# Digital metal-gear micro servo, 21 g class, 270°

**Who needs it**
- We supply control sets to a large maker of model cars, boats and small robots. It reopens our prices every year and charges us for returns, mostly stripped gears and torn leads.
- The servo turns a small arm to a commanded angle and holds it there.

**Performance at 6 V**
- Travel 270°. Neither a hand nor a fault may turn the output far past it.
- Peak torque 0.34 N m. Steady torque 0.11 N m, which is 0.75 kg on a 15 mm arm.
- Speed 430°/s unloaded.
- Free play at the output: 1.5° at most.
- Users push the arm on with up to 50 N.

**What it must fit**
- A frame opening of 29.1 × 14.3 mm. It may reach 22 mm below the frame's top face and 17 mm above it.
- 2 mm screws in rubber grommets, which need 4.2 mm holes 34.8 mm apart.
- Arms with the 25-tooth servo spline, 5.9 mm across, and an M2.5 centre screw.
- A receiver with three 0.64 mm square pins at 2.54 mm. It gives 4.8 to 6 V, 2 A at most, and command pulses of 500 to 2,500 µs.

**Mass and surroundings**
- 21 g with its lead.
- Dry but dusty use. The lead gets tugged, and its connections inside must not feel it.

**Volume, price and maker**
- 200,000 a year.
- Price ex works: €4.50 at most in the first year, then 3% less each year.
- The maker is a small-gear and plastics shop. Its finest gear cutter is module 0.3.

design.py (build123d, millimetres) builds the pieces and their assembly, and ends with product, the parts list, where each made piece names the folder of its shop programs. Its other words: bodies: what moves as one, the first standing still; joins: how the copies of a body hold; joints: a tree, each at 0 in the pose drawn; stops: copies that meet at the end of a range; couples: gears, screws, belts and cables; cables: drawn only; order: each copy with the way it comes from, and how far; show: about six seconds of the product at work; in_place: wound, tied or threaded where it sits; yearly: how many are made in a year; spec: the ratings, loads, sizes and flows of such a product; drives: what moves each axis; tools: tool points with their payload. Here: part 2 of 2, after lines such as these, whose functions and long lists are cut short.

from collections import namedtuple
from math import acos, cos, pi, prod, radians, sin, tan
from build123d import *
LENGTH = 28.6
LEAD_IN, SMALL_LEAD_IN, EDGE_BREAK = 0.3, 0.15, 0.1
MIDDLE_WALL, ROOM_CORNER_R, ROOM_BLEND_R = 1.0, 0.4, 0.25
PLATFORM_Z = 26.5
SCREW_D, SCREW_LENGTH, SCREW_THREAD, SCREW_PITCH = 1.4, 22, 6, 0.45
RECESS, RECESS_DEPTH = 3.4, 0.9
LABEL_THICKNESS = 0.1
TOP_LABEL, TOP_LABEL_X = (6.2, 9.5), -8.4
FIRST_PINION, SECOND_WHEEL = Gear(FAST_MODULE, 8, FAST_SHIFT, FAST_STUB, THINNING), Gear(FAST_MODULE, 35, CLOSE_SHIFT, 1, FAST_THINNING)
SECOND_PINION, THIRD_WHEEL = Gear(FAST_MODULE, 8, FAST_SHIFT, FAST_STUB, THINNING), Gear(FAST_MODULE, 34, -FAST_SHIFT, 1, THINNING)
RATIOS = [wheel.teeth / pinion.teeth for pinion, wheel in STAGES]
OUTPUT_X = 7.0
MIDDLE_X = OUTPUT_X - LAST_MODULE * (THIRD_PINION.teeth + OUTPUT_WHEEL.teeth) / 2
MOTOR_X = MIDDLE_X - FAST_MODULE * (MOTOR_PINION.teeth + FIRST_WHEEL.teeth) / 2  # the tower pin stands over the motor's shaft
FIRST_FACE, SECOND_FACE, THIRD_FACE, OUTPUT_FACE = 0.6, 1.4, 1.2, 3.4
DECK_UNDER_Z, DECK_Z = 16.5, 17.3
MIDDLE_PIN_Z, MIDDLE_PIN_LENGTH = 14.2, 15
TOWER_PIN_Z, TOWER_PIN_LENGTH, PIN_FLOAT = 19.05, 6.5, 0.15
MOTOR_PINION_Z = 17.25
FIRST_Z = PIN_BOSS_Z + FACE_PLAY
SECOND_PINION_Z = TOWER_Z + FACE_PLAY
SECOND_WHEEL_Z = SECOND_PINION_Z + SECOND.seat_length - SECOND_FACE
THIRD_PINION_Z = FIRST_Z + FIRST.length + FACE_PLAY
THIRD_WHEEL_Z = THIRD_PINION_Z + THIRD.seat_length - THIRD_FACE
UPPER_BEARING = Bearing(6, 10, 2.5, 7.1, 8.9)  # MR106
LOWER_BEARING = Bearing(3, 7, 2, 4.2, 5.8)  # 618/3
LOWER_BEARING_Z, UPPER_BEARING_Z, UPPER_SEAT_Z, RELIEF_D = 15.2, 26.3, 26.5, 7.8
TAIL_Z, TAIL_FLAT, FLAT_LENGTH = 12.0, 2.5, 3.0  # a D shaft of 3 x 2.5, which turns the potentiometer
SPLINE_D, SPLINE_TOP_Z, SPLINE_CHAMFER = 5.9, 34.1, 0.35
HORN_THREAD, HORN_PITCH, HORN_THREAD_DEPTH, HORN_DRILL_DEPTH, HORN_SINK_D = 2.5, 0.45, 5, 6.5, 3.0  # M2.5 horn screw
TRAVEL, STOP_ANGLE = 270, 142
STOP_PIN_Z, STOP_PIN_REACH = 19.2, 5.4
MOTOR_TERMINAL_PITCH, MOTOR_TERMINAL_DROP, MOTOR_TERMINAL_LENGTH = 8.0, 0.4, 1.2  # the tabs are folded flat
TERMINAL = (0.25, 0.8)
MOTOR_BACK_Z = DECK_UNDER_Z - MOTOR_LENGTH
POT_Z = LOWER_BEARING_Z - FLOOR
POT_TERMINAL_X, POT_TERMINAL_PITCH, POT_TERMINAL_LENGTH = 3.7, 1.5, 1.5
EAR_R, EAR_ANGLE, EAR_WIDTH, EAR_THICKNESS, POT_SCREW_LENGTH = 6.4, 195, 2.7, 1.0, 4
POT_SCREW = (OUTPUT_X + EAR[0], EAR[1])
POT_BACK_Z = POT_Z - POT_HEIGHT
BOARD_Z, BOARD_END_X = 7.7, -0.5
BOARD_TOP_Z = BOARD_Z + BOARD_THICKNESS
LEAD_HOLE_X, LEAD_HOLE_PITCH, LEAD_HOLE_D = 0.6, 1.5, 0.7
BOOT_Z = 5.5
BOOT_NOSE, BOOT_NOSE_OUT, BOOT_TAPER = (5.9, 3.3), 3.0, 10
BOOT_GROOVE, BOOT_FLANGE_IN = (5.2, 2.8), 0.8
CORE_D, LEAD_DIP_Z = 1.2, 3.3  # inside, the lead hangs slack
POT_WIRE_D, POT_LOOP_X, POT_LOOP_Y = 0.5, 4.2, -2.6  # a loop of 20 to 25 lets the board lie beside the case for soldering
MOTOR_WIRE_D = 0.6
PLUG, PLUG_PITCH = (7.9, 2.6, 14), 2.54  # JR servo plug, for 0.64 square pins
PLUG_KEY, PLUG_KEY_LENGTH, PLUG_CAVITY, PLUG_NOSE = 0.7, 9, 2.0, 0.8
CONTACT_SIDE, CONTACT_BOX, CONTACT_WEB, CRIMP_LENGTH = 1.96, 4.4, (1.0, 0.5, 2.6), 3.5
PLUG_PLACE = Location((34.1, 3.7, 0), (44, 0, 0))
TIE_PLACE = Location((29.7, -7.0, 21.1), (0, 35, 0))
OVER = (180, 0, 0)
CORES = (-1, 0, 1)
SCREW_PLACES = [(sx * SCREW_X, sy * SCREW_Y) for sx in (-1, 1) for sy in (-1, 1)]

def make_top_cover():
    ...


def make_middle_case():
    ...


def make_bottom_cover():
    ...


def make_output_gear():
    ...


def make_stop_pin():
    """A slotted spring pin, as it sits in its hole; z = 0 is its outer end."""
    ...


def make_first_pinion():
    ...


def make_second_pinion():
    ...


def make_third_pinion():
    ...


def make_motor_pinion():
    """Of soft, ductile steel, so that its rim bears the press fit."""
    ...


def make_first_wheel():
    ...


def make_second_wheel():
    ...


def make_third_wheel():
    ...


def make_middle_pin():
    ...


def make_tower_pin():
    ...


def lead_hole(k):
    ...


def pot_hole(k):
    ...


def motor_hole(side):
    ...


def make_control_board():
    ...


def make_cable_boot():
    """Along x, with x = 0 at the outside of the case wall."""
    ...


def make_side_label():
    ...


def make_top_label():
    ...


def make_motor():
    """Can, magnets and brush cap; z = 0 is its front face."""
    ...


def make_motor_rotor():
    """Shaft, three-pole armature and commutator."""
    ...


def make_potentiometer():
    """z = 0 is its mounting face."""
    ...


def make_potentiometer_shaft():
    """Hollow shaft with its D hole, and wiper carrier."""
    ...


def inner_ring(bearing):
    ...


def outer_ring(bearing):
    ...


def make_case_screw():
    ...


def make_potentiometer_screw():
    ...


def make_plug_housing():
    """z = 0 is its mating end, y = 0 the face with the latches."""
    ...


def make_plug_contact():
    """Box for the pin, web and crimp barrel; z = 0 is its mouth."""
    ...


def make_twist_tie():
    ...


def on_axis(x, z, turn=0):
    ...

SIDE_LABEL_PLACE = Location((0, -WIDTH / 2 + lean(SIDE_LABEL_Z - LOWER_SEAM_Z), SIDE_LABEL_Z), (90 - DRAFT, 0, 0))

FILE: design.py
# Each wheel turns a gap, and each pinion a tooth, toward its mate.
if __name__ == "__main__":
    screw, contact = make_case_screw(), make_plug_contact()
    assembly = Compound(children=[
        Location() * make_middle_case(),  # Middle case-1
        Location() * make_top_cover(),  # Top cover-1
        Location() * make_bottom_cover(),  # Bottom cover-1
        *[Location((x, y, RECESS_DEPTH), OVER) * screw for x, y in SCREW_PLACES],  # Case screw
        on_axis(MOTOR_X, DECK_UNDER_Z) * make_motor(),  # Motor-1
        on_axis(MOTOR_X, DECK_UNDER_Z) * make_motor_rotor(),  # Motor rotor-1
        on_axis(MOTOR_X, MOTOR_PINION_Z) * make_motor_pinion(),  # Motor pinion-1
        on_axis(MIDDLE_X, MIDDLE_PIN_Z) * make_middle_pin(),  # Middle pin-1
        on_axis(MOTOR_X, TOWER_PIN_Z) * make_tower_pin(),  # Tower pin-1
        on_axis(MIDDLE_X, FIRST_Z) * make_first_wheel(),  # First wheel-1
        on_axis(MIDDLE_X, FIRST_Z) * make_first_pinion(),  # First pinion-1
        on_axis(MOTOR_X, SECOND_WHEEL_Z, 180 / SECOND_WHEEL.teeth) * make_second_wheel(),  # Second wheel-1
        on_axis(MOTOR_X, SECOND_PINION_Z) * make_second_pinion(),  # Second pinion-1
        on_axis(MIDDLE_X, THIRD_WHEEL_Z, 180 / THIRD_WHEEL.teeth) * make_third_wheel(),  # Third wheel-1
        on_axis(MIDDLE_X, THIRD_PINION_Z) * make_third_pinion(),  # Third pinion-1
        on_axis(OUTPUT_X, TAIL_Z) * make_output_gear(),  # Output gear-1
        Location((OUTPUT_X, -STOP_PIN_REACH, STOP_PIN_Z), (-90, 0, 0)) * make_stop_pin(),  # Stop pin-1
        on_axis(OUTPUT_X, UPPER_BEARING_Z) * inner_ring(UPPER_BEARING),  # Upper bearing inner ring-1
        on_axis(OUTPUT_X, UPPER_BEARING_Z) * outer_ring(UPPER_BEARING),  # Upper bearing outer ring-1
        on_axis(OUTPUT_X, LOWER_BEARING_Z) * inner_ring(LOWER_BEARING),  # Lower bearing inner ring-1
        on_axis(OUTPUT_X, LOWER_BEARING_Z) * outer_ring(LOWER_BEARING),  # Lower bearing outer ring-1
        on_axis(OUTPUT_X, POT_Z) * make_potentiometer(),  # Potentiometer-1
        on_axis(OUTPUT_X, POT_Z) * make_potentiometer_shaft(),  # Potentiometer shaft-1
        Location((*POT_SCREW, POT_BACK_Z), OVER) * make_potentiometer_screw(),  # Potentiometer screw-1
        on_axis(0, BOARD_Z) * make_control_board(),  # Control board-1
        on_axis(LENGTH / 2, BOOT_Z) * make_cable_boot(),  # Cable boot-1
        SIDE_LABEL_PLACE * make_side_label(),  # Side label-1
        on_axis(TOP_LABEL_X, PLATFORM_Z - LABEL_THICKNESS) * make_top_label(),  # Top label-1
        PLUG_PLACE * make_plug_housing(),  # Plug housing-1
        *[PLUG_PLACE * Location((k * PLUG_PITCH, PLUG[1] / 2, PLUG_NOSE)) * contact for k in CORES],  # Plug contact
        TIE_PLACE * make_twist_tie(),  # Twist tie-1
    ])

# The tied lead, from the boot to the plug: the middle core's place, and the way across the ribbon from brown to yellow.
HANK = [
    (21.0, -0.2, 8.3, 0.3, -0.7, -0.6), (24.2, -1.4, 11.8, 0.6, -0.3, -0.7), (27.2, -2.5, 15.6, 0.7, 0.3, -0.7),
    (29.6, -4.9, 19.9, 0.6, 0.7, -0.4), (31.8, -5.8, 25.3, 0.7, 0.7, -0.3), (33.0, -6.4, 32.0, 0.8, 0.5, -0.2),
    (34.5, -7.0, 35.4, 0.7, 0.5, -0.5), (36.7, -8.8, 36.6, 0.7, 0.5, -0.5), (38.0, -10.3, 34.8, 0.7, 0.6, -0.4),
    (37.1, -9.4, 31.0, 0.7, 0.5, -0.5), (34.2, -7.0, 25.8, 0.7, 0.5, -0.5), (31.5, -5.7, 20.9, 0.6, 0.7, -0.4),
    (28.7, -6.3, 16.8, 0.3, 0.9, -0.2), (27.4, -7.3, 12.3, 0.2, 0.9, -0.2), (23.8, -7.7, 9.3, 0.2, 1.0, -0.2),
    (20.3, -7.5, 11.7, 0.2, 0.9, -0.2), (21.1, -7.1, 15.4, 0.3, 0.9, -0.3), (24.9, -6.5, 17.9, 0.3, 0.9, -0.4),
    (28.6, -5.9, 20.9, 0.5, 0.8, -0.4), (30.6, -6.3, 26.0, 0.6, 0.8, -0.3), (32.0, -6.4, 33.0, 0.7, 0.6, -0.2),
    (34.4, -7.2, 38.1, 0.6, 0.5, -0.6), (38.0, -9.0, 40.6, 0.7, 0.5, -0.6), (39.8, -10.9, 38.4, 0.7, 0.6, -0.3),
    (38.5, -10.4, 33.4, 0.7, 0.5, -0.5), (34.6, -8.5, 26.7, 0.7, 0.4, -0.6), (31.5, -6.8, 21.3, 0.7, 0.6, -0.4),
    (29.4, -7.3, 16.8, 0.3, 0.9, -0.2), (28.3, -7.7, 11.7, 0.2, 0.9, -0.2), (23.8, -7.7, 8.0, 0.2, 1.0, -0.2),
    (19.1, -7.5, 11.3, 0.2, 1.0, -0.2), (20.0, -7.1, 16.3, 0.2, 0.9, -0.3), (24.3, -6.5, 19.0, 0.2, 0.9, -0.3),
    (27.6, -5.8, 21.5, 0.4, 0.8, -0.4), (29.4, -6.2, 26.3, 0.5, 0.8, -0.2), (30.8, -6.3, 33.9, 0.6, 0.8, -0.2),
    (33.8, -7.0, 39.3, 0.6, 0.7, -0.4), (38.3, -9.1, 42.0, 0.7, 0.6, -0.5), (40.5, -11.8, 39.1, 0.8, 0.5, -0.4),
    (39.1, -11.9, 33.7, 0.8, 0.2, -0.5), (35.1, -10.3, 27.6, 0.7, 0.0, -0.7), (31.2, -9.3, 23.2, 0.9, 0.0, -0.5),
    (29.7, -9.0, 18.6, 1.0, 0.1, -0.2)]


def station(point, way):
    return ["case", list(Vector(point)), list(Vector(way).normalized())]


def smooth(points):
    """Stations at all but the first and last point, each heading along the arc through its neighbours."""
    return [station(b, (b - a).normalized() * (c - b).length + (c - b).normalized() * (b - a).length) for a, b, c in zip(points, points[1:], points[2:])]


def lead_core(k):
    """One core from its hole in the board to its contact: -1 brown, 0 red, 1 yellow."""
    boot_in = Vector(LENGTH / 2 - MIDDLE_WALL - BOOT_FLANGE_IN, -k * CORE_D, BOOT_Z)
    boot_out = Vector(LENGTH / 2 + BOOT_NOSE_OUT, -k * CORE_D, BOOT_Z)
    plug_mouth, crimp = ((PLUG_PLACE * Location((k * PLUG_PITCH, PLUG[1] / 2, z))).position for z in (PLUG[2], PLUG_NOSE + CONTACT_BOX + CONTACT_WEB[2] + CRIMP_LENGTH / 3))
    hank = [Vector(row[:3]) + Vector(row[3:]).normalized() * k * CORE_D for row in HANK]
    dip = (LEAD_HOLE_X + BOARD_Z - LEAD_DIP_Z, -k * CORE_D, LEAD_DIP_Z)
    return [station((*lead_hole(k), BOARD_Z), (0, 0, -1)), station(dip, (1, 0, 0)), station(boot_in, (1, 0, 0)), station(boot_out, (1, 0, 0)),
            *smooth([boot_out, *hank, plug_mouth, crimp]), station(crimp, crimp - plug_mouth)]


def pot_wire(k):
    """From its terminal through a flat loop under the potentiometer, and down into the board."""
    (x, y), z = pot_hole(k), POT_BACK_Z - POT_TERMINAL_LENGTH + POT_WIRE_D / 2
    lane_y = POT_LOOP_Y + k * (POT_WIRE_D + EDGE_BREAK)
    return [station((OUTPUT_X + POT_TERMINAL_X, k * POT_TERMINAL_PITCH, z), (-1, -1, 0)), station((POT_LOOP_X, lane_y, z), (-1, 0, 0)),
            station((POT_LOOP_X - (y - lane_y) / 2, (y + lane_y) / 2, z), (0, 1, 0)), station((POT_LOOP_X, y, z), (1, 0, 0)),
            station((x - (z - BOARD_TOP_Z), y, z), (1, 0, 0)), station((x, y, BOARD_TOP_Z), (0, 0, -1))]


def motor_wire(side):
    """From its tab along the floor, up beside the lead, and over it into the board."""
    (x, y), lane_y, z = motor_hole(side), side * MOTOR_TERMINAL_PITCH / 2, MOTOR_BACK_Z - MOTOR_TERMINAL_DROP
    bend, across = (BOARD_Z - z) / 3, y - lane_y
    return [station((MOTOR_X + MOTOR_TERMINAL_LENGTH - TERMINAL[0] / 2, lane_y, z), (1, 0, 0)), station((x - bend, lane_y, z), (1, 0, 0)),
            station((x, lane_y, z + bend), (0, 0, 1)), station((x, y - across / 2, z + 2 * bend), (0, 4 * bend * across, 4 * bend ** 2 - across ** 2)),
            station((x, y, BOARD_Z), (0, 0, 1))]


MOTOR_RPM, MOTOR_STALL, EFFICIENCY = 18000, 0.0021, 0.65  # estimates at 6 V, N m
STALL = round(MOTOR_STALL * prod(RATIOS) * EFFICIENCY, 2)
MOTOR = "brushed DC motor, N20 size, 6 V 1 A stall, 18000 rpm"
POT = "hollow-shaft servo potentiometer 5 kOhm, 320 degrees, one mounting ear, floating acetal rotor with D hole 3 x 2.5"
PLUG_NAME = "JR servo plug, 3 crimped sockets at 2.54 mm, 3 A"
CASE = {"material": "PBT-GF30", "finish": "#17171a plastic"}
Z, MINUS_Z = [0, 0, 1], [0, 0, -1]

product = {
    "name": "Digital metal-gear micro servo, 21 g, 270 degrees",
    "yearly": 200000,
    "pieces": {
        "Top cover": {"folder": "top_cover", **CASE},
        "Middle case": {"folder": "middle_case", **CASE},
        "Bottom cover": {"folder": "bottom_cover", **CASE},
        "Output gear": {"folder": "output_gear", "material": "case-hardening steel 16MnCr5", "finish": "steel"},
        "Motor pinion": {"folder": "motor_pinion", "material": "case-hardening steel 16MnCr5", "finish": "steel"},
        "First wheel": {"folder": "first_wheel", "material": "brass C260", "finish": "brass"},
        "First pinion": {"folder": "first_pinion", "material": "case-hardening steel 16MnCr5", "finish": "steel"},
        "Second wheel": {"folder": "second_wheel", "material": "brass C360", "finish": "brass"},
        "Second pinion": {"folder": "second_pinion", "material": "case-hardening steel 16MnCr5", "finish": "steel"},
        "Third wheel": {"folder": "third_wheel", "material": "steel C45", "finish": "steel"},
        "Third pinion": {"folder": "third_pinion", "material": "case-hardening steel 16MnCr5", "finish": "steel"},
        "Middle pin": {"folder": "middle_pin", "material": "bearing steel 100Cr6", "finish": "steel"},
        "Tower pin": {"folder": "tower_pin", "material": "bearing steel 100Cr6", "finish": "steel"},
        "Control board": {"folder": "control_board", "material": "FR4", "finish": "green"},
        "Cable boot": {"folder": "cable_boot", "material": "rubber NBR", "finish": "black rubber"},
        "Side label": {"folder": "side_label", "material": "PET", "finish": "#242428 plastic"},
        "Top label": {"folder": "top_label", "material": "PET", "finish": "#242428 plastic"},
        "Case screw": {"bought": "thread-forming pan head screw 1.4 x 22, cross recess", "material": "steel", "finish": "blackened steel",
                       "threads": [{"male": True, "d": SCREW_D, "pitch": -SCREW_PITCH, "from": [0, 0, SCREW_THREAD - SCREW_LENGTH], "to": [0, 0, -SCREW_LENGTH]}]},
        "Potentiometer screw": {"bought": "thread-forming pan head screw 1.4 x 4, cross recess", "material": "steel", "finish": "blackened steel",
                                "threads": [{"male": True, "d": SCREW_D, "pitch": -SCREW_PITCH, "from": [0, 0, 0], "to": [0, 0, -POT_SCREW_LENGTH]}]},
        "Stop pin": {"bought": "slotted spring pin ISO 8752 1.5 x 8", "material": "spring steel", "finish": "blackened steel"},
        "Motor": {"bought": MOTOR, "material": "steel", "finish": "zinc steel", "grams": 3.8},
        "Motor rotor": {"bought": MOTOR, "material": "steel", "finish": "copper", "grams": 1.7},
        "Potentiometer": {"bought": POT, "material": "PBT-GF30", "finish": "#1f4f8f plastic", "grams": 0.5},
        "Potentiometer shaft": {"bought": POT, "material": "acetal (POM)", "finish": "white plastic", "grams": 0.15},
        "Upper bearing inner ring": {"bought": "ball bearing MR106, 6 x 10 x 2.5", "material": "steel", "finish": "steel", "grams": 0.2},
        "Upper bearing outer ring": {"bought": "ball bearing MR106, 6 x 10 x 2.5", "material": "steel", "finish": "steel", "grams": 0.4},
        "Lower bearing inner ring": {"bought": "ball bearing 618/3, 3 x 7 x 2", "material": "steel", "finish": "steel", "grams": 0.1},
        "Lower bearing outer ring": {"bought": "ball bearing 618/3, 3 x 7 x 2", "material": "steel", "finish": "steel", "grams": 0.22},
        "Plug housing": {"bought": PLUG_NAME, "material": "PA6", "finish": "black plastic", "grams": 0.2},
        "Plug contact": {"bought": PLUG_NAME, "material": "phosphor bronze", "finish": "tin", "grams": 0.08},
        "Twist tie": {"bought": "twist tie, coated wire, 110 long", "material": "PVC", "finish": "#e4e4e6 plastic", "grams": 0.2},
    },
    "bodies": {
        "case": ["Middle case-1"],
        "output": ["Output gear-1", "Stop pin-1", "Upper bearing inner ring-1", "Lower bearing inner ring-1", "Potentiometer shaft-1"],
        "third gear": ["Third wheel-1", "Third pinion-1"],
        "second gear": ["Second wheel-1", "Second pinion-1"],
        "first gear": ["First wheel-1", "First pinion-1"],
        "rotor": ["Motor rotor-1", "Motor pinion-1"],
    },
    "joins": [
        ["Motor pinion-1", "Motor rotor-1", "press"],
        ["First pinion-1", "First wheel-1", "press"],
        ["Second pinion-1", "Second wheel-1", "press"],
        ["Third pinion-1", "Third wheel-1", "press"],
        ["Upper bearing inner ring-1", "Output gear-1", "press"],
        ["Stop pin-1", "Output gear-1", "press"],
        ["Potentiometer shaft-1", "Output gear-1", "press"],
        ["Middle pin-1", "Middle case-1", "press"],
        ["Tower pin-1", "Middle case-1", "press"],
        ["Motor-1", "Middle case-1", "glue"],
        ["Side label-1", "Middle case-1", "glue"],
        ["Top label-1", "Top cover-1", "glue"],
    ],
    "joints": [
        {"name": "output", "type": "hinge", "on": "case", "moves": "output", "at": [OUTPUT_X, 0, UPPER_BEARING_Z], "axis": Z, "range": [-TRAVEL / 2, TRAVEL / 2]},
        {"name": "third gear", "type": "hinge", "on": "case", "moves": "third gear", "at": [MIDDLE_X, 0, THIRD_WHEEL_Z], "axis": Z},
        {"name": "second gear", "type": "hinge", "on": "case", "moves": "second gear", "at": [MOTOR_X, 0, THIRD_WHEEL_Z], "axis": Z},
        {"name": "first gear", "type": "hinge", "on": "case", "moves": "first gear", "at": [MIDDLE_X, 0, FIRST_Z + FIRST_FACE], "axis": Z},
        {"name": "rotor", "type": "hinge", "on": "case", "moves": "rotor", "at": [MOTOR_X, 0, DECK_UNDER_Z], "axis": Z},
    ],
    "stops": [{"joint": "output", "at": side * STOP_ANGLE, "between": ["Stop pin-1", "Middle case-1"]} for side in (-1, 1)],
    "couples": [
        {"follows": "third gear", "drive": "output", "ratio": -RATIOS[3], "between": ["Third pinion-1", "Output gear-1"]},
        {"follows": "second gear", "drive": "third gear", "ratio": -RATIOS[2], "between": ["Second pinion-1", "Third wheel-1"]},
        {"follows": "first gear", "drive": "second gear", "ratio": -RATIOS[1], "between": ["First pinion-1", "Second wheel-1"]},
        {"follows": "rotor", "drive": "first gear", "ratio": -RATIOS[0], "between": ["Motor pinion-1", "First wheel-1"]},
    ],
    "drives": [{"joint": "output", "by": ["Motor-1", "Motor rotor-1"], "rated": round(STALL / 3, 2), "peak": STALL, "speed": int(MOTOR_RPM * 6 / prod(RATIOS)), "brake": False}],
    "tools": [{"on": "Output gear-1", "at": [OUTPUT_X, 0, SPLINE_TOP_Z], "payload_kg": 0.75}],
    # Rail +6V: 4.8 to 6 V from the receiver by the red and brown cores (26 AWG), 1 A at stall, 1.7 A on reversing; plug 3 A.
    # Rail +3V3: regulator U2 on the board, 5 mA, for the controller U1 and the potentiometer.
    # Motor: two wires (28 AWG) from the bridge Q1 to Q4 on +6V (5 A); it drives, brakes and coasts, and each high side is locked out by its low side.
    # Potentiometer: three wires to RV1 on the board; its wiper goes to the controller's ADC, filtered, and reads zero if it lifts.
    # Command: pulses of 500 to 2500 us by the yellow core to the controller's capture input. No brake, fan, fuse or stop button.
    # The controller's program, which closes the loop, limits the travel and cuts a lasting stall, is left out
    "cables": [
        *[{"d": CORE_D, "finish": f"{colour} plastic", "through": lead_core(k)} for k, colour in zip(CORES, ("#43292a", "#c8323a", "#e0a020"))],
        *[{"d": POT_WIRE_D, "finish": f"{colour} plastic", "through": pot_wire(k)} for k, colour in zip(CORES, ("black", "white", "red"))],
        *[{"d": MOTOR_WIRE_D, "finish": f"{colour} plastic", "through": motor_wire(side)} for side, colour in ((-1, "red"), (1, "black"))],
    ],
    "order": [
        {"group": "motor", "steps": [{"put": ["Motor-1", "Motor rotor-1"]}, {"put": ["Motor pinion-1"], "from": Z, "travel": 4}]},
        {"group": "first gear", "steps": [{"put": ["First wheel-1"]}, {"put": ["First pinion-1"], "from": Z, "travel": 4}]},
        {"group": "second gear", "steps": [{"put": ["Second wheel-1"]}, {"put": ["Second pinion-1"], "from": Z, "travel": 4}]},
        {"group": "third gear", "steps": [{"put": ["Third wheel-1"]}, {"put": ["Third pinion-1"], "from": Z, "travel": 4}]},
        {"group": "output", "steps": [{"put": ["Output gear-1"]}, {"put": ["Stop pin-1"], "from": [0, -1, 0], "travel": 10},
                                      {"put": ["Upper bearing inner ring-1", "Upper bearing outer ring-1"], "from": Z, "travel": 10}]},
        {"put": ["Middle case-1"]},
        {"put": ["@motor"], "from": MINUS_Z, "travel": 18},  # its adhesive cures before the case is turned upright
        {"put": ["Lower bearing inner ring-1", "Lower bearing outer ring-1"], "from": Z, "travel": 8},
        {"put": ["@first gear"], "path": [[1.2, 0, 0], [0, 0, 8]]},  # one gripper holds it by its pinion while the other sets the pin
        {"put": ["Middle pin-1", "Tower pin-1"], "from": Z, "travel": 10},
        {"put": ["@second gear"], "from": Z, "travel": 12},
        {"put": ["@third gear"], "from": Z, "travel": 12},
        {"put": ["@output"], "from": Z, "travel": 20},
        {"put": ["Top cover-1"], "from": Z, "travel": 17},  # teeth, pins and bearings are greased first
        # The case is turned over into a nest. Potentiometer, lead and motor wires are soldered to the board while that lies beside it.
        {"put": ["Potentiometer-1", "Potentiometer shaft-1"], "from": MINUS_Z, "travel": 18},  # its D hole is turned to the tail's flat, in plain view
        {"put": ["Potentiometer screw-1"], "from": MINUS_Z, "travel": 15},
        {"put": ["Control board-1"], "from": MINUS_Z, "travel": 10},
        {"put": ["Cable boot-1"], "from": MINUS_Z, "travel": 8},
        {"put": ["Bottom cover-1"], "from": MINUS_Z, "travel": 10},
        {"put": [f"Case screw-{n}" for n in range(1, 5)], "from": MINUS_Z, "travel": 25},
        {"put": ["Side label-1"], "from": [0, -1, 0], "travel": 5},
        {"put": ["Top label-1"], "from": Z, "travel": 10},
        {"put": ["Plug housing-1", "Plug contact-1", "Plug contact-2", "Plug contact-3"], "from": [1, 0, 0], "travel": 10},
        {"put": ["Twist tie-1"], "in_place": "tied"},
    ],
    "show": [
        {"move": {"output": TRAVEL / 2}, "seconds": 1.2},
        {"move": {"output": -TRAVEL / 2}, "seconds": 2.2},
        {"move": {"output": 60}, "seconds": 1.6},
        {"move": {"output": 0}, "seconds": 1},
    ],
    "spec": {
        "grams": 21,
        "volts": 6, "watts": 6, "mates": [["Output gear-1", f"M{HORN_THREAD}"]],
        "loads": [{"joint": "output", "newton_metres": STALL}, {"on": "Output gear-1", "newtons": 50, "way": MINUS_Z, "at": [OUTPUT_X, 0, SPLINE_TOP_Z]}],  # stall; a horn pushed on
    },
}
